Packaging lines in food and consumer-goods plants still stack cartons by hand at their ends, and the work injures backs. An integrator needs a palletizing cell that he can set down at a customer's line: a collaborative robot arm that takes cartons from an infeed conveyor and stacks them on two pallets, so that one can be changed while the other fills. Every customer has other cartons, other tools and other safeguards, and the integrator adds these himself. One operator works standing at the end opposite the infeed. The floor is dry and indoors, with carton dust, and must be cleanable at the operator's end.

The maker has sheet-metal work, welding, turning and milling in house, and the usual suppliers of castings, mouldings, printed parts, extrusions, rubber, boards, coatings and catalogue drives.

| Item | Target or limit |
|---|---|
| Volume | 60 cells a year |
| Payload | 20 kg carton, gripper not counted |
| Cartons | 300 × 160 to 400 × 300 mm, 150 to 250 mm high |
| Pallets | two, 1200 × 800 × 144 mm |
| Stack height, with pallet | 2.2 m |
| Rate | 6 cartons a minute, two shifts |
| Placing | ±3 mm |
| Floor area, all included | 3.2 × 2.7 m |
| Mass without pallets | 550 kg at most |
| Moving | forklift, forks 150 × 50 mm |
| Pallet pushed home | with 1 kN, endwise |
| Supply | 230 V single-phase, 3.3 kW; air at 6 bar |
| Sealing of the arm | IP54 |
| Customer's line | belt at 690 ±10 mm |
| Tool interface | ISO 9409-1-50-4-M6 |
| Site safeguards | at least two spare two-channel inputs |
| Price to the integrator | about €55,000 |

The designer's answer:

**Where the arm stands, and how high**

The far corner of the pallet sets the arm. If both pallets lie side by side in front of it, the far cartons are more than 1.5 m away. Between the pallets it does better. With the pallets' inner edges 403 mm from the arm's axis, the worst carton centre is at 1123 and 458 mm, or 1213 mm out. That also keeps the cell narrow: 2 × 1203 = 2406 mm over the pallets.

I choose an upper arm of 803 mm, a forearm of 720 mm and a wrist offset of 127 mm, together 1650 mm. With the tool pointing down, the wrist axis must reach 1072 mm out, which leaves √(1523² − 1072²) = 1082 mm up or down from the shoulder.

The cups must go down to 294 mm for the lowest carton. They must go up to 2500 mm to carry a 250 mm carton over a full stack with 50 mm to spare. That is 2206 mm, and a fixed column gives 2 × 1082 = 2164 mm with the arm dead straight at both ends. A longer arm would load the shoulder more, so the column lifts by 600 mm. The shoulder then travels from 1298 to 1898 mm.

**The lift**

The column is a stainless tube, Ø150 × 5 and 742 mm long. At full stretch it carries about 700 Nm. It tilts by 700,000 × 742 / (200,000 × 5.99 million) = 0.43 mrad, or 0.7 mm at the tool. A Ø100 × 5 tube would give 2.5 mm, nearly all of the placing tolerance. Polished stainless also needs no coating where it slides through the felt wiper.

The carriage runs on two size 25 rails with four blocks, 152 mm apart in height. The moving parts and a carton weigh about 121 kg by my estimate, so the screw carries 1.2 kN. A belt hoist would be cheaper, but if its belt parts, the arm falls. I use a 25 × 10 ball screw, driven through a 3:1 toothed belt by a 2.4 Nm servo: 2.4 × 3 × 2π / 0.01 × 0.8 = 3.6 kN. A spring-applied 5 Nm brake sits on the screw itself, where the weight asks for 1,190 × 0.01 / 2π = 1.9 Nm. It holds without the belt.

The tower and carriage are welded from laser-cut plate. The seats for rails, blocks, nut and column are milled after welding, so the weldments need slots and reliefs where the cutter runs out.

**Six joints in three sizes**

The carton alone puts 20 × 9.81 × 1.65 = 324 Nm on the shoulder. With the arm and gripper I estimate 660 Nm, and 288 Nm at the elbow. The shoulder motor gives 5.9 Nm, through a 160:1 strain-wave reducer at 75 %: 708 Nm, which I rate at 700. The elbow gives 3.4 × 120 × 0.75 = 306 Nm. At the first wrist axis, about 28.5 kg hangs at 127 mm, which is 36 Nm against 0.6 × 160 × 0.75 = 72 Nm. One joint size throughout would be simpler to stock. But a shoulder joint in place of just one wrist joint adds about 12 kg at 1.5 m, or 175 Nm, and the shoulder hasn't got that.

Each joint's crossed-roller bearing takes the tilt. At the shoulder's peak of 1100 Nm it sees 2 × 1100 / 0.122 = 18 kN against a static rating of 51 kN.

The price decides how the joints are made. A complete bought arm would dominate the bill, so I buy motors, reducers, bearings and brakes as component sets and build the rest. Housings number 120, 60 and 180 a year in their three sizes. Die-casting tools can't be spread over that, and milling a T-shaped hollow body from solid wastes most of the block. They are sand-cast in A356 and milled only at seats and seams. The precision lies in turned cases that form a cartridge, over which the housing slides. Caps are sintered from nylon powder, which needs no tool.

The links are aluminium tubes with 3 mm walls, Ø150 and Ø100, bonded to their end fittings. Three pins through each lap are meant to hold if the glue fails; their load has still to be worked out. At the elbow end the forearm sees 288,000 / 21,500 = 13 MPa.

**Gripping cartons I haven't seen**

A clamp, or a few large cups, must be reset for each carton. I cover the gripper with 110 bellows cups of 25 mm at 30 mm pitch, each with a check valve, so that uncovered ones shut. A centred 300 × 160 mm carton covers at least 36. At 0.3 bar of vacuum they hold 36 × 491 × 0.03 = 530 N against 196 N of weight. Two chambers with an ejector each are milled from plate. The gripper unbolts from the standard flange, so the integrator can fit his own tool.

**Lines through everything**

Outside hoses would snag on stacks, so air and leads run through the hollow shafts. The Ø6 hose comes in six lengths with rotary fittings between them, so none twists. The leads run from drive board to drive board, with 9 mm of slack in each joint. Five lines reach the carriage in a hanging loop. The four electrical ones go on to one keyed socket on the column's head, and the hose passes beside it.

**A base 596 mm wide**

The base is a box of 8 and 10 mm laser-cut plate. The feet stand 252 mm from the middle, so the cell's own weight resists tipping with 420 × 9.81 × 0.252 = 1040 Nm. That holds 700 Nm at rest, but not the 1100 Nm of a hard stop. Four M12 anchors therefore go through hollow levelling screws. The skirts have openings 80 mm high for forks. Thin sheet covers close the cabinet and carry none of the arm's load.

The console stands on a 120 × 100 × 4 post at the operator's end. If someone pushes the screen with 300 N, at its top edge, 1.05 m above the post's foot, the post sees 315 Nm, or 6 MPa.

**Building and servicing it**

The base is welded, coated and fitted with feet; then come tower, rails and carriage. The screw gets its bearings pressed on at the bench, so that no press force goes through the balls. Next come column, electrics and covers. The arm is built whole on a bench, hung over the column, plugged in, and held by six M10 screws. It comes off the same way. Each drive board lies under its joint's cap.

**Check against the brief**

- Payload 20 kg: not shown. The 6 % in hand at the shoulder and at the elbow rest on estimated masses; the arm must be weighed, and get stronger motors if it is heavier. Warm running is to be tested.
- Cartons: met for grip area; porous board is to be tested.
- Stack: met; at the worst carton the cups reach 1898 + 1082 − 177 = 2803 mm and need 2500. Paths close to the cabinet are to be tested.
- Rate: a swing of up to 140° each way at 90°/s, four strokes and gripping take about 8.6 s, or seven a minute. To be tested, as is two-shift life.
- Placing: not shown. The column uses 0.7 mm of the 3, and nothing lines cartons up across the 484 mm belt: the infeed needs a side guide. Then it is to be tested.
- Floor area: met, 2.89 × 2.41 m of 3.2 × 2.7 m.
- Mass: met, 455 of 550 kg by estimate.
- Forklift: met; the openings are 204 mm wide at the top, the forks 150 mm.
- Pallet push: to be tested. The stop's tube sees 36 MPa and its plate 95 MPa, but the screws also pull on the base's 8 mm side wall, which I haven't worked out.
- Supply: the ejectors need 4 of the 6 bar; what the Ø6 hose loses at 2 × 55 l/min has to be worked out. The nameplates add up to 4.2 kW, so 3.3 kW depends on the controller limiting what arm and lift draw together. To be tested.
- IP54: to be tested. It covers the arm only; the cabinet has no gaskets, and whether its filter fan keeps carton dust out must be tried.
- Belt height: met, 687 mm for 690 ± 10, and the feet can raise it.
- Tool interface: met, four M6 on Ø50 with recess and dowel.
- Spare inputs: met, three for the two asked.
- People beside the arm, as when a pallet is changed: not shown. At 90°/s a carton 1213 mm out moves at 1.9 m/s; the speed and force that ISO/TS 15066 allows have to be worked out, and may cost rate.
- Standing operator: met, buttons at 0.93 m, over the 0.6 m of IEC 60204-1.
- Cleaning: open. An arch 390 × 40 mm leads under the console's end; if a nozzle can't clear the floor there, it must grow.
- Volume: the processes suit 60 a year.
- Price: not costed. Sand castings, component sets, printed caps and laser-cut weldments serve it.

Two more weak points remain. At its lowest, the column's head leaves 55 mm above the lid and could crush a hand; the 120 mm that ISO 13854 asks for an arm are missed. Before release, the lift's lower stop and limit switch must go 70 mm higher: that leaves 125 mm, and the cups, 177 mm below the wrist axis, still get down to 1368 − 1082 − 177 = 109 mm. The arm then reaches no place that it doesn't reach now. But the lift already passes that height, and there the gripper can swing into the console's tray and the elbow into a side cover. Only the controller can keep them off, so the arm's room beside both has to be worked out too.

Software alone protects the cables in the joints; a hard stop that works without it is missed too. All joints but the elbow turn 360° each way, which fixed pins can't allow, so a stop that is dragged along for a turn has to be worked out, and room found for it. At the shoulder's seam it must take 1100 / 0.075 = 15 kN, and the moving arm's energy on top. The model has neither the higher lift stop and switch nor hard stops in the joints.

design.py (build123d, millimetres) builds the pieces and their assembly, and ends with product, the parts list, where each made piece names the folder of its shop programs. Its other words: bodies: what moves as one, the first standing still; joins: how the copies of a body hold; joints: a tree, each at 0 in the pose drawn; stops: copies that meet at the end of a range; couples: gears, screws, belts and cables; cables: drawn only; order: each copy with the way it comes from, and how far; show: about six seconds of the product at work; beside: lies by the product; yearly: how many are made in a year; spec: the ratings, loads, sizes and flows of such a product; drives: what moves each axis; tools: tool points with their payload; unit: two parts of one bought reducer or screw; tolerances: datums, sizes and fits that matter, by piece. Part 1 of 6:

FILE: design.py
"""Two-pallet palletizing cell: a 20 kg collaborative arm on a lifting column, with cabinet, console, vacuum gripper and infeed conveyor."""

import math
from collections import defaultdict
from functools import cache
from types import SimpleNamespace

from build123d import *


# ---- Base. The origin lies on the floor under the column; the console stands toward -y.
BASE_X, DECK_Z, DECK_T, WEB_T, FLOOR_GAP = 298, 156, 10, 8, 3
DECK_Y, NOSE_Y, NOSE_LAP = (-602, 656), -808, 70
UNDER, INNER_X = DECK_Z - DECK_T, BASE_X - WEB_T
POCKET_X, POCKET_Y, POCKET_Z, ANCHOR = 182, -753, 62, (260, -676)
ARCH_X, ARCH_Z = 205, 40
NOSE_PLAY = 0.5  # each side of the nose plate in the bulkhead's notch
REAR_ANCHOR, ANCHOR_THREAD, ANCHOR_T, ANCHOR_BOSS, SLEEVE_L = (150, 688), (24, 1.5), 20, 44, 52
ANCHOR_Z, ANCHOR_WAY_D = POCKET_Z - WEB_T, 20
LEVELLING = 8  # the base is levelled upward from the floor's highest point; feet, lock nuts and anchor sleeves keep their thread so far
FOOT_H = DECK_Z + 9 + LEVELLING
FORK_Y, FORK_W, FORK_Z = (-134, 239), 228, 83
RIB_Y, RIB_WAY_X = (-290, 105, 365, DECK_Y[1] - WEB_T), 115
INLET_X, INLET_Z = 260, 106
FOOT_X, FOOT_Y, FOOT_BLOCK_T = 252, (-441, 536), 25
FOOT_BOLTS = [(-41, 55), (8, 55)]  # from the stem: outward, toward the middle of the base
WAY_D, DECK_WAYS = 50, [(100, -450), (-100, -450), (100, 540), (-100, 540)]  # cable ways
ENTRY = {"supply": (10, 12, 3), "earth": (3, 3, 15), "sensor": (4, -6, 12), "screen": (6, 0, -10), "stop": (3, 7, -10), "start": (3, -11, -10), "reset": (3, -7, -10), "data": (4, 12, -10)}  # the ways of a deck seal: diameter, x, y
BULKHEAD_WAY_Z, POST_WAY_Y = 70, -17.5  # for the console's cables
DECK_EARTH, PANEL_EARTH, COVER_EARTH_Z, LID_EARTH_Y, EARTH_LUG = (130, -250), (-80, 620), 260, -420, 8  # earth studs, and the height of their lugs
REAR_STOP_X, REAR_STOP_Y, REAR_STOP, REAR_STOP_Z = 775, 614, (40, 120, 3), 88
REAR_STOP_BOLTS = [(y, z) for y in (-34, 29) for z in (-40, 40)]
SIDE_STOP_Y, SIDE_STOP_W, SIDE_STOP_OUT, SIDE_STOP_Z, SIDE_STOP_T = (-365, 462), 114, 98, 120, 4
SIDE_STOP_BOLTS = [(y, 45) for y in (-35, 35)]
SENSOR_SCREWS = [(x, y) for x in (20, 62) for y in (-22, 22)]
SENSOR_Z, SENSOR_WAY_D, BEAM_HEIGHT = 96, 12, 13  # the lead's way, and the beam, which meets the pallet's bottom board
GUIDE_Z, GUIDE_FLARE = (26, 142), (30, 80)  # a stop's face reaches the pallet's deck board, and its entry is flared: angle and length

# ---- Cabinet
CABINET_X, CABINET_Y, CABINET_Z, CABINET_R, COVER_T = 175, (-548, 648), 1038, 50, 1.5
CABINET_H, CABINET_MID, CABINET_L = CABINET_Z - DECK_Z, sum(CABINET_Y) / 2, CABINET_Y[1] - CABINET_Y[0]
LID_X, PANEL_T, PANEL_IN, EAR = 100, 2, 28, 22
PANEL_Y = (CABINET_Y[0] + PANEL_IN, CABINET_Y[1] - PANEL_IN)
CLEAT_LEG, CLEAT_Z = 24, (30, 800)
CLEAT_SCREWS = [(CABINET_X - COVER_T - 15, z) for z in (70, 415, 760)]
COVER_RETURN, COVER_PEG_X, COVER_THIRDS = 30, CABINET_X - 16, (-200, 200)  # a side cover's bottom flange; its pegs and ribs lie at the thirds
LID_RAIL_X, LID_RAIL, LID_RAIL_Z, WIPER = 84, (50, 2), 1000, (186, 4)  # the lid's two angles: inner edge, depth and thickness, height of their screws
LID_SCREWS = [(x, CABINET_H - 18) for x in (-60, 60)]
PANEL_FEET = [(x, 18) for x in (-120, 120)]
LOUVRE_Z, LOUVRE_PITCH, LOUVRES, LOUVRE = 288, 14, 5, (66, 6)
FAN_SCREWS = [(x, LOUVRE_Z + z) for x in (-41.25, 41.25) for z in (-41.25, 41.25)]  # 92 mm fan
SWITCH_Z = 700
SWITCH_SCREWS = [(x, SWITCH_Z) for x in (-24, 24)]
AIR_PORTS, AIR_PORT_D = (-35, 35), 16  # of the air service unit on the rear panel

# ---- Lift, all but the column
COLUMN_D, COLUMN_WALL, LIFT = 150, 5, (-10, 590)
HEAD_Z, HEAD_T, HEAD_FLATS, HEAD_CORNERS, HEAD_BOLTS, HEAD_WAY_D = 1122, 19, 228, 243, (112, 8), 70
COLUMN_FOOT_D, COLUMN_FOOT_T, COLUMN_FOOT_BORE, COLUMN_BOLTS, COLUMN_RING = 200, 13, 110, (178, 6), (20, 4)
SOCKET_X, SOCKET_PLATE_T, SOCKET_SCREWS, SOCKET_L, BASE_PLUG = -15, 2, [(-14, y) for y in (-39, 39)], 30, (30, 23)  # the arm's connector on the column; its plug's outlet: reach and height
HEAD_DOWELS, COLUMN_DOWELS = (HEAD_BOLTS[0], 2, 22.5), (COLUMN_BOLTS[0], 2)
TOWER_FOOT_T, TOWER_FOOT_Y, TOWER_X, TOWER_T, TOWER_TOP, CUTTER_WAY = 15, (100, 350), 125, 15, 1026, 30
TOWER_Z = DECK_Z + TOWER_FOOT_T
TOWER_BOLTS = [(s * x, y) for s in (-1, 1) for x, y in ((40, 135), (102, 215), (102, 325))]
RAIL_X, RAIL_Y, RAIL_SEAT, RAIL_Z, RAIL_L, RAIL_PITCH = 85, 160, 1, 175, 850, 60
RAIL_W, RAIL_H, BLOCK_W, BLOCK_H, BLOCK_L, BLOCK_PITCH, BLOCK_THREAD = 23, 22, 48, 40, 84, 35, 8  # size 25 profile rail
RAIL_HOLES = [35 + RAIL_PITCH * k for k in range(14)]
BLOCK_HOLES = [(a * BLOCK_PITCH / 2, b * BLOCK_PITCH / 2) for a in (-1, 1) for b in (-1, 1)]
TOWER_BACK = RAIL_Y - RAIL_SEAT + TOWER_T
BLOCK_Z, CARRIAGE_X, CARRIAGE_T = (234, 386), 114, 12
CARRIAGE_Y, BLOCK_SEAT_X = RAIL_Y - BLOCK_H + RAIL_SEAT - CARRIAGE_T, RAIL_X - BLOCK_W / 2 - 1
TOOLING_D, TOOLING_Z = 30, (220, 385)  # the carriage is held by these holes while its seats are milled
SHELF_Z, SHELF_T, SHELF_X, GUSSET_X, GUSSET_T = 345, 15, 102, 45, 10
SHELF_SEAT = (COLUMN_FOOT_BORE - 6, COLUMN_FOOT_D + 8, 1)  # the column's seat: inside, outside, depth
COLUMN_Z = SHELF_Z - SHELF_SEAT[2]
COLUMN_L = HEAD_Z - HEAD_T - COLUMN_RING[1] - COLUMN_Z - COLUMN_FOOT_T
BRACKET_Z, BRACKET_T, BRACKET_X, SLOT_X, NUT_SEAT = 260, 20, 34, 40, 1
BUFFER, OVERTRAVEL = (25, 20), 5  # past the lift's range the buffers give so far; then the bracket meets the end of its slot
BUFFER_Y = TOWER_BACK - TOWER_T / 2
SCREW_Y, SCREW_D, SCREW_LEAD, SCREW_TOP = 240, 25, 10, 910
LOWER_BEARING, LOWER_RACE, LOWER_BEARING_Z = (15, 32, 9), 20.4, 8  # ball bearing 6002 on the screw's lower end, and its height over the tower's foot
CIRCLIP, CIRCLIP_GROOVE = (18.7, 1), (14.3, 1.1)  # DIN 471 for a 15 mm shaft: diameter and width
NUT_BOLTS = [(s * 25.5 * math.cos(math.radians(a)), 25.5 * math.sin(math.radians(a))) for s in (-1, 1) for a in (-45, 0, 45)]  # DIN 69051 flange
TOWER_RIB_X, TOWER_RIB_T, TOWER_RIB_DEPTH, RIB_RELIEF = 57, 12, (170, 120), (16, 3)
TOWER_EARTH, SHELF_EARTH = (315, 230), (0, 65)
DUCT, DUCT_Y, DUCT_Z, DUCT_SCREWS = (20, 50, 1), (-190, 370), (280, 790), (-14, 14)  # two ducts take the mains cables past the carriage
DRIVE_Z, DRIVE_T, DRIVE_BOLTS_Y = 965, 12, (30, 105)
DRIVE_TOP = DRIVE_Z + DRIVE_T
LOWER_BEARING_BOLTS, UPPER_BEARING_BOLTS, SERVO_BOLTS = (50, 4), (70, 4), (90, 4)
BELT_PITCH, BELT_W, PULLEY_TEETH, BELT_CENTRES, BELT_Z = 5, 15, (72, 24), 176, 998
SERVO_Y = SCREW_Y + BELT_CENTRES
LIFT_BRAKE, LIFT_BRAKE_BOLTS, PULLEY_HUB = (84, 17), (74, 4), (36, 9)
SLIDE, SLIDE_T, SLIDE_TRAVEL, SLIDE_BOLTS = (70, 52), 10, 6, [(x, y) for x in (-57, 57) for y in (-34, 34)]  # the servo's slide: half width and half length
JACK_LUG, JACK_Y, JACK_Z = (30, 20, 8), SLIDE[1] + SLIDE_TRAVEL + 2, 5.5
LIMIT_Y = TOWER_BACK + 25
LIMIT_Z = [BRACKET_Z + BRACKET_T / 2 + end for end in (LIFT[0] - 3, LIFT[1] + 3)]  # they switch 7 before the buffers touch
SHELF_WAY_D, LOOP = 60, {"hose": (6, -18, -154), "minus": (4.4, -8, -145), "plus": (4.4, 1, -137), "signal": (2.8, 10, -129), "earth": (4.4, 19, -121)}  # the lift's cable loop: diameter, x in the shelf, y in the clamp
CLAMP_AT, CLAMP_SCREWS = (LOOP["plus"][2], 700), (-19, 19)
HOSE_D, SIGNAL_D = LOOP["hose"][0], LOOP["signal"][0]

# ---- Electrical plates. Places are y from the plate's middle and z above the deck.
PLATE_T, PLATE_FEET = 5, [(30, y) for y in (-70, 0, 70)]
FRONT_PLATE_Y, FRONT_PLATE, REAR_PLATE_Y, REAR_PLATE = -330, (280, 820), 470, (220, 620)
PLATE_FLANGE, PLATE_EDGES = 35, {-1: (350, 800), 1: (25, 495)}  # the front plate's edges are folded past its window: above the fan, and under the cable clamp
STAY, STAY_SCREWS = (70, 40, 4), [(30, y) for y in (-20, 20)]  # it ties the front plate's top to the lid's angles: width, legs, thickness
DIN_Z, DIN_L, DIN_SCREWS, PLATE_WAY = (700, 500), 270, (-126, 126), (-110, 110, 415, 450)
UNITS = {"Controller": (0, 600, 200, 150, 70), "Arm supply": (0, 250, 178, 278, 64), "Servo drive": (0, 470, 160, 170, 60), "Shunt regulator": (0, 170, 100, 180, 45), "Air service unit": (0, 520, 120, 60, 60)}  # y, z, width, height, depth
DEVICES = {"Breaker": (36, 85, 70), "DC breaker": (18, 85, 70), "Contactor": (45, 80, 90), "Safety relay": (45, 100, 115), "Logic supply": (48, 124, 127), "Fieldbus coupler": (100, 100, 70), "Terminal strip": (110, 50, 45)}  # width, height, depth

# ---- Console. Its own frame lies on the glass at the screen's lower edge, y up the slope.
CONSOLE_AT, CONSOLE_TILT = (0, -884, 966), 43
SCREEN, SCREEN_BACK, DISPLAY = (580, 353, 38), 46, (535, 305)
VESA = [(x, SCREEN[1] / 2 + y) for x in (-100, 100) for y in (-50, 50)]  # VESA 200 x 100
TRAY_X, TRAY_TOP, TRAY_SIDE, TRAY_T, MOUNT_T = 303, 372, 295, 3, 6
BAR_Y, BAR_SCREW_Z = (-95, -18), -28
BUTTON_X, STOP_X, BUTTON_Y, BUTTON_HOLE = (-180, -131), 161, sum(BAR_Y) / 2, 22.3
BAR_SCREWS = [(BUTTON_Y + y, BAR_SCREW_Z) for y in (-16, 16)]
POST, POST_Y, POST_FOOT = (120, 100, 4), -610, (170, -552, 75, -735)
POST_BOLTS = [(x, y) for s in (-1, 1) for x, y in ((s * 125, -585), (s * 30, -708))]
POST_GUSSET_X, POST_GUSSET = 48, (60, 130, 6)
POST_HOLE, POST_HOLE_D = (26, 410), 8  # through both sides; the stand hangs by it for coating
CONSOLE = Pos(CONSOLE_AT) * Rot(CONSOLE_TILT, 0, 0)
NECK_END = (CONSOLE * Pos(0, SCREEN[1] / 2, -SCREEN_BACK - TRAY_T - MOUNT_T)).position
NECK_L = (POST_Y - NECK_END.Y) / math.sin(math.radians(CONSOLE_TILT))
POST_L = NECK_END.Z - NECK_L * math.cos(math.radians(CONSOLE_TILT)) - DECK_Z

# ---- Arm
SHOULDER_H, UPPER_ARM, FOREARM, ELBOW_BACK = 186.5, 803, 720, 82
UPPER_TUBE, FORE_TUBE, TUBE_LAP, GLUE_GAP, COLLAR = (150, 3), (100, 3), 28, 0.15, 3
SHOULDER_COLLAR, ELBOW_STRAIGHT, ELBOW_REACH = (12, 22), 16, 100
ELBOW_WALLS = (13, 9, 6, 5, 5, 6, 9)
ARM_FOOT_D, ARM_FOOT_T, ARM_FOOT_BOLTS, ARM_FOOT_DOWELS, ARM_PLUG_Z = 222, 16, (195, 6), (195, 2), 35
ARM_FOOT_POCKET, ARM_PLUG_BOSS = (18, 4), 14
ARM_EARTH = (60, 25)  # the earth screw inside the foot: angle and height
TOOL_L, TOOL_D, TOOL_BOLTS, TOOL_RECESS, TOOL_PLUG_Z = 38, 90, (50, 4), 31.5, -23.5  # ISO 9409-1-50-4-M6
SEAM, GASKET, SQUEEZE = 0.6, 1, 0.15
FIT, SLIP, CENTRED = 0.04, 0.1, 0.01  # the least play: in turned bores and the seams (H7/f7), in the deep milled bores of the castings, in the gear case, which is put on warm
SEAT_TIGHT, SEAT_LOOSE = 0.01, 0.02  # under inner rings, round outer rings
PIN_D, SEAM_PIN_Z, SEAM_PIN_IN, SEAM_NOTCH, LAP_PINS = 4, -3, 7, (4.05, 6), (-30, 0, 30)  # the pins that clock the seams and the bonded laps
CODE_T, CODE_HUB, CARRIER_PILOT, CARRIER_WEB, CARRIER_SLOT, CARRIER_RIM, CARRIER_SINK, BOARD_GAP, BOARD_T = 4, 5, 1.5, 3, 20, 5.5, 5.5, 4, 1.6
TUBE_BEARING_T, TUBE_PRESS = 4, 0.03  # the output tube's bearing, and its press in the output flange
CAM_COLLAR = (0.2, 1.6, 0.3)  # the wave generator's collar: its two radii beyond the bearing's seat, and its gap to the shaft's step
LEAD_IN = 20  # the angle at which a socket's mouth takes the spigot, and its throat the O-ring
LAND_PLAY = 0.2  # round the land that carries a spigot's O-ring, and between the steps of spigot and socket


def joint_size(**sizes):
    """One size of joint. Its frame lies on the output seam, z toward the cap, x along the side port; the levels inside follow from the stack of its parts."""
    j = type("Joint", (SimpleNamespace,), {"__hash__": object.__hash__, "__eq__": object.__eq__})(**sizes)
    j.band_seat, j.ledge = j.port_d - 2 * j.band[1], j.socket - 8
    j.mouth = (j.cord[0] * math.tan(math.radians(LEAD_IN)), j.cord[0])
    j.step = (j.socket - j.land) / 2
    j.throat = (j.step, j.step / math.tan(math.radians(LEAD_IN)))
    j.cup_z = j.face + j.roller[2]
    j.gear_z = j.cup_z + j.cup[1]
    j.teeth_z = j.gear_z - j.spline[1]
    j.case_z = j.gear_z + j.shield_t
    j.ring_z = j.case_z + j.case_t
    j.bearing_z = j.gear_z - j.nest
    j.cam_z = (j.bearing_z - 3 - j.cam_l, j.bearing_z - 3)
    j.rotor_z = j.bearing_z + j.bearing[2] + 3
    j.core_z = (j.rotor_z + 1, j.rotor_z + 1 + j.core_l)
    j.wall_z = j.core_z[1] + j.winding + 1.5
    j.brake_z = j.wall_z + j.bearing[2] + j.lip + 1
    j.carrier_z = j.brake_z - CARRIER_PILOT
    j.hub_z = j.brake_z + j.brake[1] / 2
    j.code_z = j.brake_z + j.brake[1] + 0.5
    j.roof_z = j.code_z + CODE_T  # the motor's ring and its head both end here
    j.web_z = j.roof_z + 0.5
    j.reader_z = j.web_z + TUBE_BEARING_T + 0.5  # the output's ring and its head both start here
    j.tube_z = j.reader_z + CODE_T + CODE_HUB
    j.back_z = j.reader_z + CARRIER_RIM
    j.board_z = j.back_z + BOARD_GAP
    j.lug_r = j.d / 2 - j.lug_in
    return j


# spline is the circular spline's diameter and width, cup the flexspline's diameter and length, roller the output bearing's bore, race, width and spigot.
# socket and guide: the diameter and depth of the bore that centres a seam; land: the narrower bore behind it, in which the O-ring seals.
# lead_entry: the side from which the leads enter the hollow shaft. plugs: x, y and the way the mouth looks, on the drive board; x and y are those of the pins for motor and bus, of the mouth for the small plugs.
BIG = dict(band=(14, 1.5), cord=(2, 2.65, 1.55), guide=11, seam_m=5, seam_l=16, seam_thread=10, cup_rim=15, blend=2, press=0.035, bearing=(35, 47, 7), shaft_bore=28, seats=(34, 33), tube=(25, 1.5), tube_bearing=32, hub_seal=(35, 4), cam_l=14, nest=0, code_d=50, winding=6, lip=3.5,
           shield_t=5, case_t=5, gear_m=6, output_m=8, carrier=(88, 108), post_m=4, post_circle=97, post_screws=(40, 12), board_d=108, board_hole=26, pad=(21, 26, 35), brake_m=4, brake_screw=30, cap_m=4, cap_wall=3, cap_lip=9, cap_bevel=5, lug_in=9, lug_d=13)
BIG_PLUGS = dict(motor=(0, 22, 90), port=(24, -13, 0), signal_port=(24, -30, 0), output_head=(-10, -50, 270), brake=(0, -50, 270), motor_head=(10, -50, 270))
LARGE = joint_size(d=170, centre=112, port=122, port_d=168, rim=(183, 11), top=(214, 6), lugs=(6, 30), wall=5, socket=150, land=148, depth=20, seam_n=24, seal=162, face=6, floor=3,
                   gear_d=160, spline=(155, 19), cup=(116, 57), boss=(74, 16), roller=(36, 122, 20, 132), gear_bolts=(144, 16), gear_screw=90, gear_sink=8, output_bolts=(98, 12), output_screw=25, cup_bolts=(58, 8), cup_m=10, cup_screw=25,
                   case_d=124, ring=(129, 14), stator=(115, 70), core_l=38, rotor=(68.6, 48), brake=(84, 23), brake_circle=74, lead_r=51, lead_d=4.4, lead_way=10, lead_entry=106, way_r=69, ratio=160, kinds=("MR60", "XT60", "XT60"),
                   plugs=dict(BIG_PLUGS, shaft=(-39, -21, 90), signal_shaft=(-23, -8, 90)), **BIG)
MEDIUM = joint_size(d=152, centre=98, port=106, port_d=150, rim=(165, 9), top=(197, 0), lugs=(4, 45), wall=4.5, socket=132, land=130, depth=20, seam_n=16, seal=142, face=6, floor=3,
                    gear_d=140, spline=(135, 17), cup=(103, 51), boss=(64, 14), roller=(32, 104, 15, 112), gear_bolts=(124, 12), gear_screw=80, gear_sink=7, output_bolts=(80, 8), output_screw=20, cup_bolts=(50, 8), cup_m=8, cup_screw=20,
                    case_d=106, ring=(111, 13), stator=(94, 58), core_l=32, rotor=(56.8, 42), brake=(76, 23), brake_circle=66, lead_r=42, lead_d=3.4, lead_way=7.5, lead_entry=90, way_r=63, ratio=120, kinds=("MR60", "XT60", "XT30"),
                    plugs=dict(BIG_PLUGS, shaft=(-34, -14, 90), signal_shaft=(-21, -8, 90)), **BIG)
SMALL = joint_size(d=102, centre=62, port=65, port_d=100, rim=(107, 8), top=(135, 0), lugs=(4, 45), wall=4, socket=88, land=87, depth=13, seam_n=12, seal=95, face=4, floor=1,
                   gear_d=90, spline=(85, 10), cup=(64, 32), boss=(44, 8), roller=(22, 62, 10, 69), gear_bolts=(77, 8), gear_screw=50, gear_sink=5, output_bolts=(52, 8), output_screw=12, cup_bolts=(34, 8), cup_m=5, cup_screw=12,
                   case_d=66, ring=(68.5, 8), stator=(60, 37), core_l=13, rotor=(36, 25), brake=(46, 14), brake_circle=39.5, lead_r=26, lead_d=2, lead_way=4.5, lead_entry=90, way_r=42.5, ratio=160, kinds=("MR30", "XT30", "XT30"),
                   band=(10, 1.5), cord=(1.5, 2, 1.15), guide=7.6, seam_m=3, seam_l=10, seam_thread=6.5, cup_rim=9.5, blend=2, press=0.025, bearing=(20, 32, 7), shaft_bore=16.5, seats=(19.5, 19), tube=(15, 1), tube_bearing=21, hub_seal=(21, 3), cam_l=9, nest=3, code_d=30, winding=4, lip=2.5,
                   shield_t=3, case_t=4, gear_m=4, output_m=5, carrier=(50, 68), post_m=3, post_circle=58, post_screws=(30, 10), board_d=74, board_hole=19, pad=(14.5, 16.5, 22.5), brake_m=2.5, brake_screw=20, cap_m=3, cap_wall=2, cap_lip=6, cap_bevel=3, lug_in=6.5, lug_d=9.5,
                   plugs=dict(motor=(0, 14.5, 90), port=(13.5, -6, 0), shaft=(-26, -14, 90), signal_port=(13, -19, 0), signal_shaft=(-13.5, -9.5, 90), output_head=(-10, -32, 270), brake=(0, -32, 270), motor_head=(10, -32, 270)))
HEAD_HOLES, BRAKE_ANGLE, BOARD_ANGLES, HOSE_ANGLE = [(5.5, -5.5), (5.5, 5.5)], 90, (135, 225, 315), 11
# Keyed plug pairs that lie flat on a board; socket and whole are lengths from the pins, core is the diameter of the wire that they take
POWER_PLUGS = {"XT30": SimpleNamespace(poles=2, pitch=5, hole=1.9, width=10.2, height=5.2, socket=13, whole=20, core=2.9),
               "XT60": SimpleNamespace(poles=2, pitch=7.2, hole=2.7, width=15.5, height=8.4, socket=16.4, whole=24.4, core=4.4),
               "MR30": SimpleNamespace(poles=3, pitch=3.5, hole=1.9, width=12, height=5.2, socket=13, whole=20, core=2),
               "MR60": SimpleNamespace(poles=3, pitch=6, hole=2.7, width=20.6, height=8.4, socket=16.4, whole=24.4, core=4.4)}
UNION_Z, UNION_D, UNION_ARM, HOLDER_SEAT = -22.5, 11, 16, 0.8  # a rotary air union: its elbow's place off the output flange's floor, its body and its outlet
TIE, TIE_HOLE, TONGUE_Z = (2.5, 1), 3, -10  # a cable tie's band, its holes in the board, and the level at which the leads are tied to the union holder
LEAD_SLACK = 9  # the leads' spare length between a joint's two ties; a full turn takes up 6 at most
ARM_FOOT_H = SHOULDER_H - LARGE.centre
UPPER_TUBE_L = UPPER_ARM - LARGE.port - SHOULDER_COLLAR[1] - MEDIUM.port - COLLAR
FORE_TUBE_L = FOREARM - ELBOW_REACH - SMALL.port - COLLAR

# ---- Gripper: two like chambers side by side, each in its own frame with the top face at z = 0
CHAMBER, CHAMBER_WALL, CHAMBER_ROOF, CHAMBER_GAP, CUP_PLATE_T = (160, 342, 30), 7, 3, 0.3, 5
CUP_PITCH, CUP_THREAD = 30, (9.73, 0.907)  # G1/8
CUPS = [(20 + CUP_PITCH * i, CUP_PITCH * k) for i in range(5) for k in range(-5, 6)]
CHAMBER_SCREWS = [(x, y) for x in (CHAMBER_GAP + 3.9, CHAMBER[0] - 3.9) for y in (-135, -45, 45, 135)] + [(65, s * (CHAMBER[1] / 2 - 3.9)) for s in (-1, 1)]
ADAPTER_T, LOBE, LOBE_PAD, LOBE_BOSS = 8, 50, 22, (16, 15)
LOBE_HOLES, SENSOR_HOLES, SENSOR_BOSS_D = [(64, 40), (40, 64)], [(83, -55), (83, 55)], 12  # for M5 screws: other tools on the adapter, a sensor's bracket on a chamber
EJECTOR_SCREWS, AIR_WAY, AIR_WAY_D, EXHAUST = [(24, 28), (24, -28)], (26, 0), 10, (35, 15)
EXHAUST_D, EXHAUST_SEAL_Z, EJECTOR_Z = 9.8, 0.4 - CHAMBER[2], SQUEEZE - CHAMBER_ROOF - GASKET
CONTACT, CONTACT_D, AIR_BORE, AIR_THREAD, ADAPTER_WAIST, SWIVEL_H = (13, 7), 7, 4.2, 7.5, 46, 18.5
TOOL_FLOOR, ADAPTER_PILOT = (5, 10), 4  # the two sides of the tool flange's floor, from its face
PORT_SEAT_Z = TOOL_FLOOR[0] + EJECTOR_Z

# ---- Conveyor, in its own frame on the floor under its middle
CONVEYOR_Y, CONVEYOR_L, CONVEYOR_X, CONVEYOR_Z, CONVEYOR_T = 1375, 1120, 252, (600, 690), 3
ROLLER_Y, ROLLER_Z, ROLLER_D, CONVEYOR_BELT = 520, 650, 70, (484, 2)
AXLE_FLATS, AXLE_SLOT, AXLE_BOSS, CROWN = 14, (-14, 24), (26, 14), 0.5
CABLE_STUB = (12, 6, 13)  # the drum motor's hollow axle end: thread, bore, length outside the frame
TAKE_UP_Y, TAKE_UP_X = 490, 9  # the idler's jack screws: their lugs, and their distance from the web
BED_SCREWS = [(y, ROLLER_Z + 12) for y in (-400, 0, 400)]
LEG_X, LEG_Y, LEG, LEG_Z, LEG_FOOT_T, FRAME_BOLT_X = 280, (-340, 340), (50, 50, 3), 40, 12, 277
FRAME_FLANGE, SADDLE, SADDLE_BOLTS = 36, (110, 8), (-45, 45)
BEAM_Z = CONVEYOR_Z[0] - SADDLE[1] - LEG[1] / 2
EYE_Y, EYE_SCREWS = -455, (-12, 12)

# ---- Load
PALLET, PALLET_X, PALLET_Y = (800, 1200, 144), 803, -8
CARTON, CARTON_GAP, LAYERS, STACK_X = (394, 162, 229), 2, 6, 427

# ---- ISO metric screws: pitch, clearance hole, socket head, key
METRIC = {2.5: (0.45, 2.9, 4.5, 2), 3: (0.5, 3.4, 5.5, 2.5), 4: (0.7, 4.5, 7, 3), 5: (0.8, 5.5, 8.5, 4), 6: (1, 6.6, 10, 5), 8: (1.25, 9, 13, 6), 10: (1.5, 11, 16, 8), 12: (1.75, 13.5, 18, 10), 16: (2, 17.5, 24, 14), 20: (2.5, 22, 30, 17)}
SUNK, SUNK_PLAY, CLINCH_HOLE = 2.24, 0.3, 6.4
UP, DOWN, RIGHT, LEFT, BACK, FRONT = (0, 0, 1), (0, 0, -1), (1, 0, 0), (-1, 0, 0), (0, 1, 0), (0, -1, 0)
CUT = Mode.SUBTRACT


# ================================================================ Features
def polar(r, degrees):
    return r * math.cos(math.radians(degrees)), r * math.sin(math.radians(degrees))


def circle(d, count, start=0):
    return [polar(d / 2, start + 360 * k / count) for k in range(count)]


def spots(points, level, way=UP):
    """Places on a face that looks along way and lies at that level; the points give the two other coordinates."""
    k = [abs(v) for v in way].index(1)
    return [Location(Plane((*p[:k], level, *p[k:]), z_dir=way)) for p in points]


def seam_spots(j, d):
    """The ring of radial screws round a socket whose mouth is at z = 0."""
    return [Location(Plane((x * d / 2, y * d / 2, -j.band[0] / 2 - 0.3), z_dir=(x, y, 0))) for x, y in circle(2, j.seam_n, 180 / j.seam_n)]


def radial(d, z, angles):
    """Places on a cylinder that look outward."""
    return [Location(Plane((*polar(d / 2, a), z), z_dir=(*polar(1, a), 0))) for a in angles]


def sunk(places):
    """Where countersunk heads lie, a little under the face."""
    return [p * Pos(0, 0, -SUNK_PLAY / 2) for p in places]


def outline(points, plane=Plane.XY):
    """A closed outline; a third number rounds its corner."""
    with BuildSketch(plane) as sketch:
        Polygon(*[p[:2] for p in points], align=None)
        for x, y, r in (p for p in points if len(p) > 2):
            fillet(sketch.vertices().sort_by_distance((x, y, 0))[0], r)
    return sketch.sketch


def section(points):
    """A half section (r, z) for revolving about z; a third number chamfers its corner."""
    corners = []
    for before, p, after in zip(points[-1:] + points[:-1], points, points[1:] + points[:1]):
        if len(p) == 2:
            corners.append(p)
            continue
        for q in (before, after):
            f = p[2] / math.dist(p[:2], q[:2])
            corners.append((p[0] + (q[0] - p[0]) * f, p[1] + (q[1] - p[1]) * f))
    return outline(corners, Plane.XZ)


def turn(points, mode=Mode.ADD):
    revolve(section(points), Axis.Z, mode=mode)


def sleeve(inside, outside, z0, z1, mode=Mode.ADD):
    turn([(inside / 2, z0), (outside / 2, z0), (outside / 2, z1), (inside / 2, z1)], mode)


def slab(points, level, thickness, way=UP, mode=Mode.ADD):
    """An outline, given as for spots(), extruded along way."""
    plane = {0: Plane.YZ.offset(level), 1: Plane.XZ.offset(-level), 2: Plane.XY.offset(level)}[[abs(v) for v in way].index(1)]
    extrude(outline(points, plane), amount=thickness, dir=way, mode=mode)


def oblong(x0, x1, y0, y1, r=None):
    return [(x, y, r) if r else (x, y) for x, y in ((x0, y0), (x1, y0), (x1, y1), (x0, y1))]


def mirrored(half):
    return half + [(-p[0], *p[1:]) for p in reversed(half)]


def block(x0, x1, y0, y1, z0, z1, mode=Mode.ADD):
    with Locations((x0, y0, z0)):
        Box(x1 - x0, y1 - y0, z1 - z0, align=Align.MIN, mode=mode)


def pegs(places, d, height, mode=Mode.ADD):
    with Locations(*places):
        Cylinder(d / 2, height, align=(Align.CENTER, Align.CENTER, Align.MIN), mode=mode)


def hexagon(places, flats, height, mode=Mode.ADD):
    with BuildSketch(*[Plane(p) for p in places]) as sketch:
        RegularPolygon(flats / 2, 6, major_radius=False)
    extrude(sketch.sketch, amount=height, mode=mode)


def hole(places, steps):
    with BuildPart() as cutter:
        turn([(0, 0), *steps])
    with Locations(*places):
        add(cutter.part, mode=CUT)


def drill(places, d, depth):
    hole(places, [(d / 2, 0), (d / 2, -depth), (0, -depth)])


def clear(places, m, depth):
    drill(places, METRIC[m][1], depth)


def countersink(places, m, depth):
    r, top = METRIC[m][1] / 2, (SUNK * m + SUNK_PLAY) / 2
    hole(places, [(top, 0), (r, r - top), (r, -depth), (0, -depth)])


def counterbore(places, m, sink, depth):
    r, top = METRIC[m][1] / 2, METRIC[m][2] / 2 + 0.5
    hole(places, [(top, 0), (top, -sink), (r, -sink), (r, -depth), (0, -depth)])


def tap_blind(places, m, depth):
    """A thread of that depth, with the core hole two pitches deeper."""
    core, end = round(m - METRIC[m][0] + 0.01, 1) / 2, depth + 2 * METRIC[m][0]
    hole(places, [(m / 2, 0), (m / 2, -depth), (core, -depth), (core, -end), (0, -end - 0.6 * core)])


def fold(start, end, out, up, t, leg, r=None):
    """A flange bent up square from the edge start-end of a sheet's outer face; leg is its height outside."""
    r, along = r or t, Vector(end) - Vector(start)
    with BuildSketch(Plane(start, x_dir=out, z_dir=Vector(out).cross(Vector(up)))) as sketch:
        with BuildLine():
            Polyline((r, r + t), (r, leg), (r + t, leg), (r + t, r + t))
            RadiusArc((r + t, r + t), (0, 0), r + t)
            Line((0, 0), (0, t))
            RadiusArc((0, t), (r, r + t), -r)
        make_face()
    extrude(sketch.sketch, amount=along.length, dir=along.normalized())


def box_tube(size, start, end, way=UP):
    """A hollow section to EN 10219, its corners rounded by twice the wall."""
    w, h, wall = size
    slab(oblong(-w / 2, w / 2, -h / 2, h / 2, 2 * wall), start, end - start, way)
    slab(oblong(wall - w / 2, w / 2 - wall, wall - h / 2, h / 2 - wall, wall), start, end - start, way, CUT)


def slant(level, degrees):
    """A plane through z = level that rises toward +x."""
    return Plane((0, 0, level), x_dir=(polar(1, degrees)[0], 0, polar(1, degrees)[1]), z_dir=(-polar(1, degrees)[1], 0, polar(1, degrees)[0]))


# ================================================================ Base: laser-cut plate, welded
def foot_places():
    """Each levelling foot, and the way in x and y in which its bolts lie."""
    return [(s * FOOT_X, y, s, 1 if y < 0 else -1) for s in (-1, 1) for y in FOOT_Y]


def post_foot_outline(play=0):
    wide, back, narrow, front = POST_FOOT
    return mirrored([(wide + play, back + play, 4), (wide + play, DECK_Y[0]), (narrow, front, 10)])


def cover_pegs():
    return [(s * COVER_PEG_X, CABINET_MID + y) for s in (-1, 1) for y in COVER_THIRDS]


def make_deck():
    wide, back = POST_FOOT[0] + 0.5, POST_FOOT[1] + 0.5
    with BuildPart() as deck:
        slab(mirrored([(wide, back, 3), (wide, DECK_Y[0]), (BASE_X, DECK_Y[0], 3), (BASE_X, DECK_Y[1], 3)]), 0, DECK_T, DOWN)
        clear(spots([(x, y) for x, y, _, _ in foot_places()], 0), 16, DECK_T)
        clear(spots([(x + s * a, y + t * b) for x, y, s, t in foot_places() for a, b in FOOT_BOLTS], 0), 10, DECK_T)
        drill(spots(DECK_WAYS, 0), WAY_D, DECK_T)
        drill(spots(TOWER_BOLTS, 0), 10, DECK_T)
        drill(spots([(x, y + middle) for x, y in PLATE_FEET for middle in (FRONT_PLATE_Y, REAR_PLATE_Y)], 0), 6, DECK_T)
        drill(spots([(x, y + s * b) for x, b in PANEL_FEET for y, s in zip(PANEL_Y, (1, -1))], 0), 6, DECK_T)
        drill(spots(cover_pegs(), 0), 6, DECK_T)
    return deck.part


def make_skirt():
    pockets = [p for y in FORK_Y for p in ((y - FORK_W / 2, FLOOR_GAP), (y - FORK_W / 2 + 12, FORK_Z, 20), (y + FORK_W / 2 - 12, FORK_Z, 20), (y + FORK_W / 2, FLOOR_GAP))]
    with BuildPart() as skirt:
        slab([(NOSE_Y + WEB_T, FLOOR_GAP), *pockets, (DECK_Y[1], FLOOR_GAP), (DECK_Y[1], UNDER), (DECK_Y[0], UNDER), (DECK_Y[0], POCKET_Z), (POCKET_Y, POCKET_Z), (POCKET_Y, UNDER - WEB_T), (NOSE_Y + WEB_T, UNDER - WEB_T)], 0, WEB_T, RIGHT)
        drill(spots([(REAR_STOP_Y + y, REAR_STOP_Z + z) for y, z in REAR_STOP_BOLTS], WEB_T, RIGHT), 8, WEB_T)
        drill(spots([(middle + y, z) for middle in SIDE_STOP_Y for y, z in SIDE_STOP_BOLTS], WEB_T, RIGHT), 8, WEB_T)
        drill(spots([(y, SENSOR_Z) for y in SIDE_STOP_Y], WEB_T, RIGHT), 14, WEB_T)
    return skirt.part


def make_cross_rib():
    with BuildPart() as rib:
        slab(oblong(-INNER_X, INNER_X, FLOOR_GAP, UNDER), 0, WEB_T, BACK)
        for s in (-1, 1):  # cable ways
            slab(oblong(s * RIB_WAY_X - 20, s * RIB_WAY_X + 20, -20, 26, 10), 0, WEB_T, BACK, CUT)
    return rib.part


def make_bulkhead():
    with BuildPart() as wall:
        slab(mirrored([(INNER_X, FLOOR_GAP), (INNER_X, UNDER), (POCKET_X + NOSE_PLAY, UNDER), (POCKET_X + NOSE_PLAY, UNDER - WEB_T)]), 0, WEB_T, BACK)
        drill(spots([(s * INLET_X, INLET_Z) for s in (-1, 1)], 0, FRONT), 20, WEB_T)
        drill(spots([(0, BULKHEAD_WAY_Z)], 0, FRONT), WAY_D, WEB_T)
    return wall.part


def make_nose_plate():
    with BuildPart() as plate:
        slab(mirrored([(BASE_X, NOSE_Y - POST_Y, 3), (BASE_X, POCKET_Y - POST_Y), (POCKET_X, POCKET_Y - POST_Y), (POCKET_X, DECK_Y[0] + NOSE_LAP - POST_Y)]), 0, WEB_T, DOWN)
        drill(spots([(0, POST_WAY_Y)], 0), WAY_D, WEB_T)
        drill(spots([(x, y - POST_Y) for x, y in POST_BOLTS], 0), 8, WEB_T)
    return plate.part


def make_nose_front():
    with BuildPart() as plate:
        slab(mirrored([(ARCH_X - 10, ARCH_Z, 12), (ARCH_X, FLOOR_GAP), (BASE_X, FLOOR_GAP), (BASE_X, UNDER - WEB_T)]), 0, WEB_T, BACK)
    return plate.part


def make_pocket_floor():
    with BuildPart() as plate:
        slab(oblong(POCKET_X - ANCHOR[0], INNER_X - ANCHOR[0], POCKET_Y - ANCHOR[1], DECK_Y[0] - ANCHOR[1]), -WEB_T / 2, WEB_T)
        drill(spots([(0, 0)], WEB_T / 2), ANCHOR_WAY_D, WEB_T)
    return plate.part


def make_anchor_boss():
    """It carries the anchor sleeve's thread, under a pocket's floor."""
    half = ANCHOR_BOSS / 2
    with BuildPart() as boss:
        slab(oblong(-half, half, -half, half, 8), 0, ANCHOR_T, DOWN)
        drill(spots([(0, 0)], 0), ANCHOR_THREAD[0], ANCHOR_T)
    return boss.part


def make_anchor_lug():
    with BuildPart() as lug:
        slab(mirrored([(45, DECK_Y[1] - REAR_ANCHOR[1]), (24, 24, 12)]), 0, ANCHOR_T, DOWN)
        drill(spots([(0, 0)], 0), ANCHOR_THREAD[0], ANCHOR_T)
    return lug.part


def make_anchor_sleeve():
    """A hollow levelling screw. It is run down to the floor, and an M12 anchor with a socket head, 18 across, is set through it: at any height of the base the head bears on the sleeve alone."""
    r = ANCHOR_THREAD[0] / 2
    with BuildPart() as screw:
        turn([(6.75, 0), (r, 0, 1), (r, SLEEVE_L, 1), (6.75, SLEEVE_L)])
        hexagon(spots([(0, 0)], SLEEVE_L - 10), 14, 10, CUT)
    return screw.part


def make_pocket_side():
    with BuildPart() as plate:
        slab(oblong(0, DECK_Y[0] - POCKET_Y, 0, UNDER - POCKET_Z), 0, WEB_T, RIGHT)
    return plate.part


def make_pocket_end():
    with BuildPart() as plate:
        slab(oblong(0, INNER_X - POCKET_X + WEB_T, 0, UNDER - POCKET_Z), 0, WEB_T, BACK)
    return plate.part


def make_foot_block():
    with BuildPart() as plate:
        slab(oblong(-60, 26, -24, 74, 8), -FOOT_BLOCK_T / 2, FOOT_BLOCK_T)
        drill(spots([(0, 0)], FOOT_BLOCK_T / 2), 16, FOOT_BLOCK_T)
        drill(spots(FOOT_BOLTS, FOOT_BLOCK_T / 2), 10, FOOT_BLOCK_T)
    return plate.part


def make_levelling_foot(m, pad, height):
    with BuildPart() as foot:
        turn([(0, 0), (pad / 2, 0), (pad / 2, 6), (m * 0.8, 16), (m / 2, 16), (m / 2, height, 1), (0, height)])
        hexagon(spots([(0, 0)], height - 6), m / 2, 6, CUT)
    return foot.part


def make_rear_stop():
    with BuildPart() as tube:
        box_tube(REAR_STOP, 0, REAR_STOP_X - BASE_X - WEB_T - 2, RIGHT)
    return tube.part


def make_rear_stop_plate():
    with BuildPart() as plate:
        slab(oblong(-48, 42, -68, 68, 4), -WEB_T / 2, WEB_T, RIGHT)
        clear(spots(REAR_STOP_BOLTS, WEB_T / 2, RIGHT), 8, WEB_T)
    return plate.part


def make_tube_plug(size):
    """A plastic end plug for a hollow section."""
    (w, h, wall), rib = size, size[2] - 0.02
    with BuildPart() as plug:  # it grips by thin ribs, drawn as a plain shank
        slab(oblong(-w / 2, w / 2, -h / 2, h / 2, 2 * wall), 0, 2)
        slab(oblong(rib - w / 2, w / 2 - rib, rib - h / 2, h / 2 - rib, wall), 0, 12, DOWN)
        slab(oblong(wall + 2 - w / 2, w / 2 - wall - 2, wall + 2 - h / 2, h / 2 - wall - 2), 0, 12, DOWN, CUT)
    return plug.part


def make_side_stop():
    t, half = SIDE_STOP_T, SIDE_STOP_W / 2
    with BuildPart() as stop:
        block(2 * t, SIDE_STOP_OUT - 2 * t, -half, half, SIDE_STOP_Z - t, SIDE_STOP_Z)
        fold((2 * t, -half, SIDE_STOP_Z), (2 * t, half, SIDE_STOP_Z), LEFT, DOWN, t, 100)
        fold((SIDE_STOP_OUT - 2 * t, -half, SIDE_STOP_Z), (SIDE_STOP_OUT - 2 * t, half, SIDE_STOP_Z), RIGHT, DOWN, t, 50)
        clear(spots(SIDE_STOP_BOLTS, t, RIGHT), 8, t)
        drill(spots([(0, SENSOR_Z)], t, RIGHT), SENSOR_WAY_D, t)
        clear(spots(SENSOR_SCREWS, SIDE_STOP_Z), 4, t)
    return stop.part


def make_pallet_guide():
    """The face of a side stop, from the middle of its back; the flare lies toward -y. For the other side it is turned over."""
    t, half, height, (angle, length) = SIDE_STOP_T, SIDE_STOP_W / 2, GUIDE_Z[1] - GUIDE_Z[0], GUIDE_FLARE
    across, along = polar(1, angle)
    bend = lambda r: (r * across - t, -half - r * along)
    tip = lambda r: (bend(r)[0] - length * along, bend(r)[1] - length * across)
    with BuildPart() as guide:
        with BuildSketch(Plane.XY.offset(-height / 2)):
            with BuildLine():
                Polyline((0, -half), (0, half), (t, half), (t, -half))
                RadiusArc((t, -half), bend(2 * t), 2 * t)
                Polyline(bend(2 * t), tip(2 * t), tip(t), bend(t))
                RadiusArc(bend(t), (0, -half), -t)
            make_face()
        extrude(amount=height)
        drill(spots([(y, s * (z - sum(GUIDE_Z) / 2)) for y, z in SIDE_STOP_BOLTS for s in (-1, 1)], t, RIGHT), 12, t)  # for the key of the stop's screws
    return guide.part


def make_pallet_sensor():
    top = SIDE_STOP_Z - SIDE_STOP_T
    with BuildPart() as sensor:
        slab(oblong(14, 72, -28, 28, 3), top, 30, DOWN)
        slab(oblong(46, 72, -10, 10, 2), top, top - BEAM_HEIGHT + 8, DOWN)
        pegs(spots([(0, BEAM_HEIGHT)], 72, RIGHT), 11, 6)
        drill(spots(SENSOR_SCREWS, top), 4, 10)
    return sensor.part


def make_grommet(d, wall, length):
    """A rubber sleeve with a collar, 2 % larger than its hole."""
    r = 1.02 * d / 2
    with BuildPart() as grommet:
        turn([(d / 2 - wall, -length), (r, -length, 0.4), (r, 0), (d / 2 + 3, 0), (d / 2 + 3, 2, 0.6), (d / 2 - wall, 2, 0.6)])
    return grommet.part


def make_cable_seal(d, length, ways):
    """A rubber insert for a hole of diameter d that grips and seals what passes it; each way is (diameter, x, y)."""
    r = 1.065 * d / 2
    with BuildPart() as seal:  # a way that isn't used keeps its membrane; all are drawn open
        turn([(0, -length), (r, -length, 0.04 * d), (r, 0), (r + 0.7, 0), (r + 0.7, 1), (0, 1)])
        for size, x, y in ways:
            drill(spots([(x, y)], 1), size, length + 1)
    return seal.part


def make_earth_stud():
    """A weld-on M6 stud with its toothed washer, ring lug and nut."""
    with BuildPart() as stud:  # washer, lug and nut go on after coating; drawn as one with the stud
        turn([(0, 0), (10, 0), (10, EARTH_LUG - 1), (3, EARTH_LUG - 1), (3, 20, 0.5), (0, 20)])
        slab(oblong(-6, 6, -6, 16, 4), EARTH_LUG - 1, 2)
        hexagon(spots([(0, 0)], EARTH_LUG + 1), 10, 5)
    return stud.part


def make_inlet(boss=0):
    """A round panel connector with an M20 x 1.5 shank."""
    with BuildPart() as inlet:
        turn([(0, -12), (10, -12), (10, 0), (11, 0), (11, 22, 1), (0, 22)])
        hexagon(spots([(0, 0)], boss), 26, 9)
        if boss:
            sleeve(0, 28, 0, boss)
    return inlet.part

# ================================================================ Cabinet: bent sheet
def make_side_cover():
    """The right-hand cover, from its outer face on the deck; the left one is the same piece turned round. Its bottom flange drops over two screw heads, and its top edge onto the lid's angle."""
    half, inner = CABINET_L / 2, LID_X + 0.5 - CABINET_X
    with BuildPart() as cover:
        block(-COVER_T, 0, -half, half, 2 * COVER_T, CABINET_H - CABINET_R)
        fold((0, PANEL_IN + 5 - half, 2 * COVER_T), (0, half - PANEL_IN - 5, 2 * COVER_T), DOWN, LEFT, COVER_T, COVER_RETURN)
        drill(spots([(COVER_PEG_X - CABINET_X, y) for y in COVER_THIRDS], COVER_T), METRIC[6][2] + 1, COVER_T)
        fold((0, -half, CABINET_H - CABINET_R), (0, half, CABINET_H - CABINET_R), UP, LEFT, COVER_T, -inner, CABINET_R - COVER_T)
        for s in (-1, 1):
            slab([(inner, s * (half - EAR)), (inner + EAR, s * half), (inner, s * half)], CABINET_H, COVER_T, DOWN, CUT)
    return cover.part


def make_cleat():
    """An angle, spot welded inside a side cover: at each end for its screws, and twice between as a rib. Its origin is the outer corner at mid height."""
    half, t = (CLEAT_Z[1] - CLEAT_Z[0]) / 2, COVER_T
    with BuildPart() as cleat:
        block(-CLEAT_LEG, -2 * t, -t, 0, -half, half)
        fold((-2 * t, 0, -half), (-2 * t, 0, half), RIGHT, FRONT, t, 20)
        clear(spots([(x + COVER_T - CABINET_X, z - sum(CLEAT_Z) / 2) for x, z in CLEAT_SCREWS], 0, BACK), 5, t)
    return cleat.part


def panel_nuts():
    return [(s * x, z) for x, z in CLEAT_SCREWS for s in (-1, 1)] + LID_SCREWS


def make_end_panel(rear):
    """Its outer face lies in y = 0 and looks toward -y."""
    x, t = CABINET_X - COVER_T - 0.5, PANEL_T
    with BuildPart() as panel:
        slab(mirrored([(x, 2 * t), (x, CABINET_H - 2, CABINET_R - 2), (LID_X + 1, CABINET_H - 2), (LID_X + 1, CABINET_H - 5)]), 0, t, BACK)
        fold((-140, 0, 2 * t), (140, 0, 2 * t), DOWN, BACK, t, 30)
        clear(spots(PANEL_FEET, t), 6, t)
        drill(spots(panel_nuts(), 0, FRONT), CLINCH_HOLE, t)
        for k in range(LOUVRES):
            z = LOUVRE_Z + (k - LOUVRES // 2) * LOUVRE_PITCH
            slab(oblong(-LOUVRE[0] / 2, LOUVRE[0] / 2, z - LOUVRE[1] / 2, z + LOUVRE[1] / 2, 2), 0, t, BACK, CUT)
        clear(spots(FAN_SCREWS, 0, FRONT), 4, t)
        if rear:
            drill(spots([(0, SWITCH_Z)], 0, FRONT), BUTTON_HOLE, t)
            clear(spots(SWITCH_SCREWS, 0, FRONT), 4, t)
            drill(spots(unit_screws("Air service unit"), 0, FRONT), CLINCH_HOLE, t)
            drill(spots([(x, UNITS["Air service unit"][1]) for x in AIR_PORTS], 0, FRONT), AIR_PORT_D + 1, t)
    return panel.part


def make_lid():
    """The top strip, from its upper face on the column's axis."""
    t, x, (front, back) = COVER_T, LID_X - 6, (PANEL_Y[0] + COVER_T, PANEL_Y[1] - COVER_T)
    with BuildPart() as lid:
        block(-LID_X, LID_X, front, back, -t, 0)
        for s, y in ((-1, front), (1, back)):
            fold((-x, y, 0), (x, y, 0), (0, s, 0), DOWN, t, 28)
            clear(spots([(a, z - CABINET_H) for a, z in LID_SCREWS], y + 2 * s * t, (0, s, 0)), 5, t)
        drill(spots([(0, 0)], 0), COLUMN_D + 10, t)
    return lid.part


def lid_rail_screws():
    """Into the front plate's stay and into the tower's edge."""
    return [(y, LID_RAIL_Z) for y in (FRONT_PLATE_Y, BUFFER_Y)]


def make_lid_rail(side):
    """An angle, spot welded under an edge of the lid, from its upper face on the column's axis. It carries the lid and the top edge of a side cover."""
    (depth, t), front, back = LID_RAIL, PANEL_Y[0] + 5, PANEL_Y[1] - 5
    with BuildPart() as rail:
        block(LID_RAIL_X, TOWER_X - t, front, back, -t, 0)
        fold((TOWER_X - t, front, 0), (TOWER_X - t, back, 0), RIGHT, DOWN, t, depth)
        drill(spots([(0, 0)], 0), WIPER[0] + 2, t)
        clear(spots([(y, z - CABINET_Z + COVER_T) for y, z in lid_rail_screws()], TOWER_X + t, RIGHT), 6, t)
        if side < 0:
            mirror(about=Plane.YZ, mode=Mode.REPLACE)
    return rail.part


def make_wiper():
    """A soft felt ring that only brushes the column. It is slit, so that a new one goes round the column from inside the cabinet."""
    d, t = WIPER
    with BuildPart() as wiper:
        sleeve(COLUMN_D - 0.2, d, -t, 0)
        block(-0.5, 0.5, 0, COLUMN_D, -t, 0, CUT)
    return wiper.part


def make_vent(fan):
    """A filter fan, or the outlet filter, behind the louvres."""
    depth = 38 if fan else 14
    with BuildPart() as vent:
        slab(oblong(-46, 46, -46, 46, 5), 0, depth)
        sleeve(34 if fan else 0, 86, 0, depth, CUT)
        for angle in (0, 90):
            with Locations(Pos(0, 0, depth - 2) * Rot(0, 0, angle)):
                Box(90, 5, 4)
        drill(spots([(x, z - LOUVRE_Z) for x, z in FAN_SCREWS], 0, DOWN), 4, 10)
    return vent.part


def make_main_switch():
    with BuildPart() as switch:
        slab(oblong(-32, 32, -32, 32, 4), 0, 62, DOWN)
        sleeve(0, 22, 0, 14)
        drill(spots([(x, 0) for x, _ in SWITCH_SCREWS], 0), 4, 10)
    return switch.part


def make_switch_handle():
    """Its bar takes a padlock in the off position."""
    with BuildPart() as handle:
        turn([(10.99, 0), (19, 0), (19, 16, 1), (0, 16), (0, 14 - PANEL_T), (10.99, 14 - PANEL_T)])
        slab(oblong(-7, 7, -32, 32, 4), 14, 24)
        drill(spots([(-22, 28)], 7, RIGHT), 8.5, 14)
    return handle.part


# ================================================================ Electrics and air
def unit_screws(name):
    y, z, width, height, _ = UNITS[name]
    return [(y + a * (width / 2 - 15), z + b * (height / 2 + 8)) for a in (-1, 1) for b in (-1, 1)]


def clamp_screws():
    return [(CLAMP_AT[0] - FRONT_PLATE_Y, CLAMP_AT[1] - DECK_Z + z) for z in CLAMP_SCREWS]


def make_mounting_plate(front):
    """An upright plate with a bent foot; its left face lies in x = 0. The front one has folded edges, and a flange on top for its stay."""
    (width, height), t = FRONT_PLATE if front else REAR_PLATE, PLATE_T
    tapped = [(y, z) for y in DIN_SCREWS for z in DIN_Z] + unit_screws("Controller") + unit_screws("Arm supply") if front else unit_screws("Servo drive") + unit_screws("Shunt regulator")
    top = height - 2 * t * front
    with BuildPart() as plate:
        slab([(-width / 2, 2 * t), (width / 2, 2 * t), (width / 2, top, 10), (-width / 2, top, 10)], 0, t, RIGHT)
        fold((0, -width / 2 + 25, 2 * t), (0, width / 2 - 25, 2 * t), DOWN, RIGHT, t, 50)
        clear(spots(PLATE_FEET, t), 6, t)
        drill(spots(tapped, t, RIGHT), 5, t)
        if front:
            (y, low), (_, high) = clamp_screws()
            slab([(width / 2, low - 15), (y + 22, low - 15, 6), (y + 22, high + 15, 6), (width / 2, high + 15)], 0, t, RIGHT)
            drill(spots(clamp_screws(), t, RIGHT), 5, t)
            slab(oblong(*PLATE_WAY, 10), 0, t, RIGHT, CUT)
            for s, (start, end) in PLATE_EDGES.items():
                fold((0, s * width / 2, start), (0, s * width / 2, end), (0, s, 0), RIGHT, t, PLATE_FLANGE)
            fold((0, -STAY[0] / 2, top), (0, STAY[0] / 2, top), UP, RIGHT, t, 50)
            drill(spots(STAY_SCREWS, height), 6, t)
    return plate.part


def make_plate_stay():
    """From its underside, on top of the front mounting plate."""
    width, leg, t = STAY
    x = TOWER_X - 2 * t
    with BuildPart() as stay:
        block(-x, x, -width / 2, width / 2, 0, t)
        clear(spots(STAY_SCREWS, t), 6, t)
        for s in (-1, 1):
            fold((s * x, -width / 2, 0), (s * x, width / 2, 0), (s, 0, 0), UP, t, leg)
            drill(spots([(0, LID_RAIL_Z - DECK_Z - FRONT_PLATE[1])], s * TOWER_X, (s, 0, 0)), 6, t)
    return stay.part


def make_cable_duct():
    """Steel trunking, from the face that lies on the tower's edge."""
    depth, height, t = DUCT
    with BuildPart() as duct:  # its clip-on lid is drawn as one with it, with holes where the key goes in, and its end grommets are left off
        slab(oblong(0, depth, -height / 2, height / 2, 2 * t), DUCT_Y[0], DUCT_Y[1] - DUCT_Y[0], BACK)
        slab(oblong(t, depth - t, t - height / 2, height / 2 - t, t), DUCT_Y[0], DUCT_Y[1] - DUCT_Y[0], BACK, CUT)
        clear(spots([(BUFFER_Y, z) for z in DUCT_SCREWS], t, RIGHT), 5, t)
        drill(spots([(BUFFER_Y, z) for z in DUCT_SCREWS], depth, RIGHT), 11, t)
    return duct.part


def make_edge_strip():
    grown = lambda by: oblong(*(v + s * by for v, s in zip(PLATE_WAY, (-1, 1, -1, 1))), 10 + by)
    with BuildPart() as strip:
        slab(grown(4), -1.5, PLATE_T + 3, RIGHT)
        slab(grown(5), 0.2, PLATE_T - 0.4, RIGHT, CUT)
        slab(grown(0), 0, PLATE_T, RIGHT)
        slab(grown(-1.5), -1.5, PLATE_T + 3, RIGHT, CUT)
    return strip.part
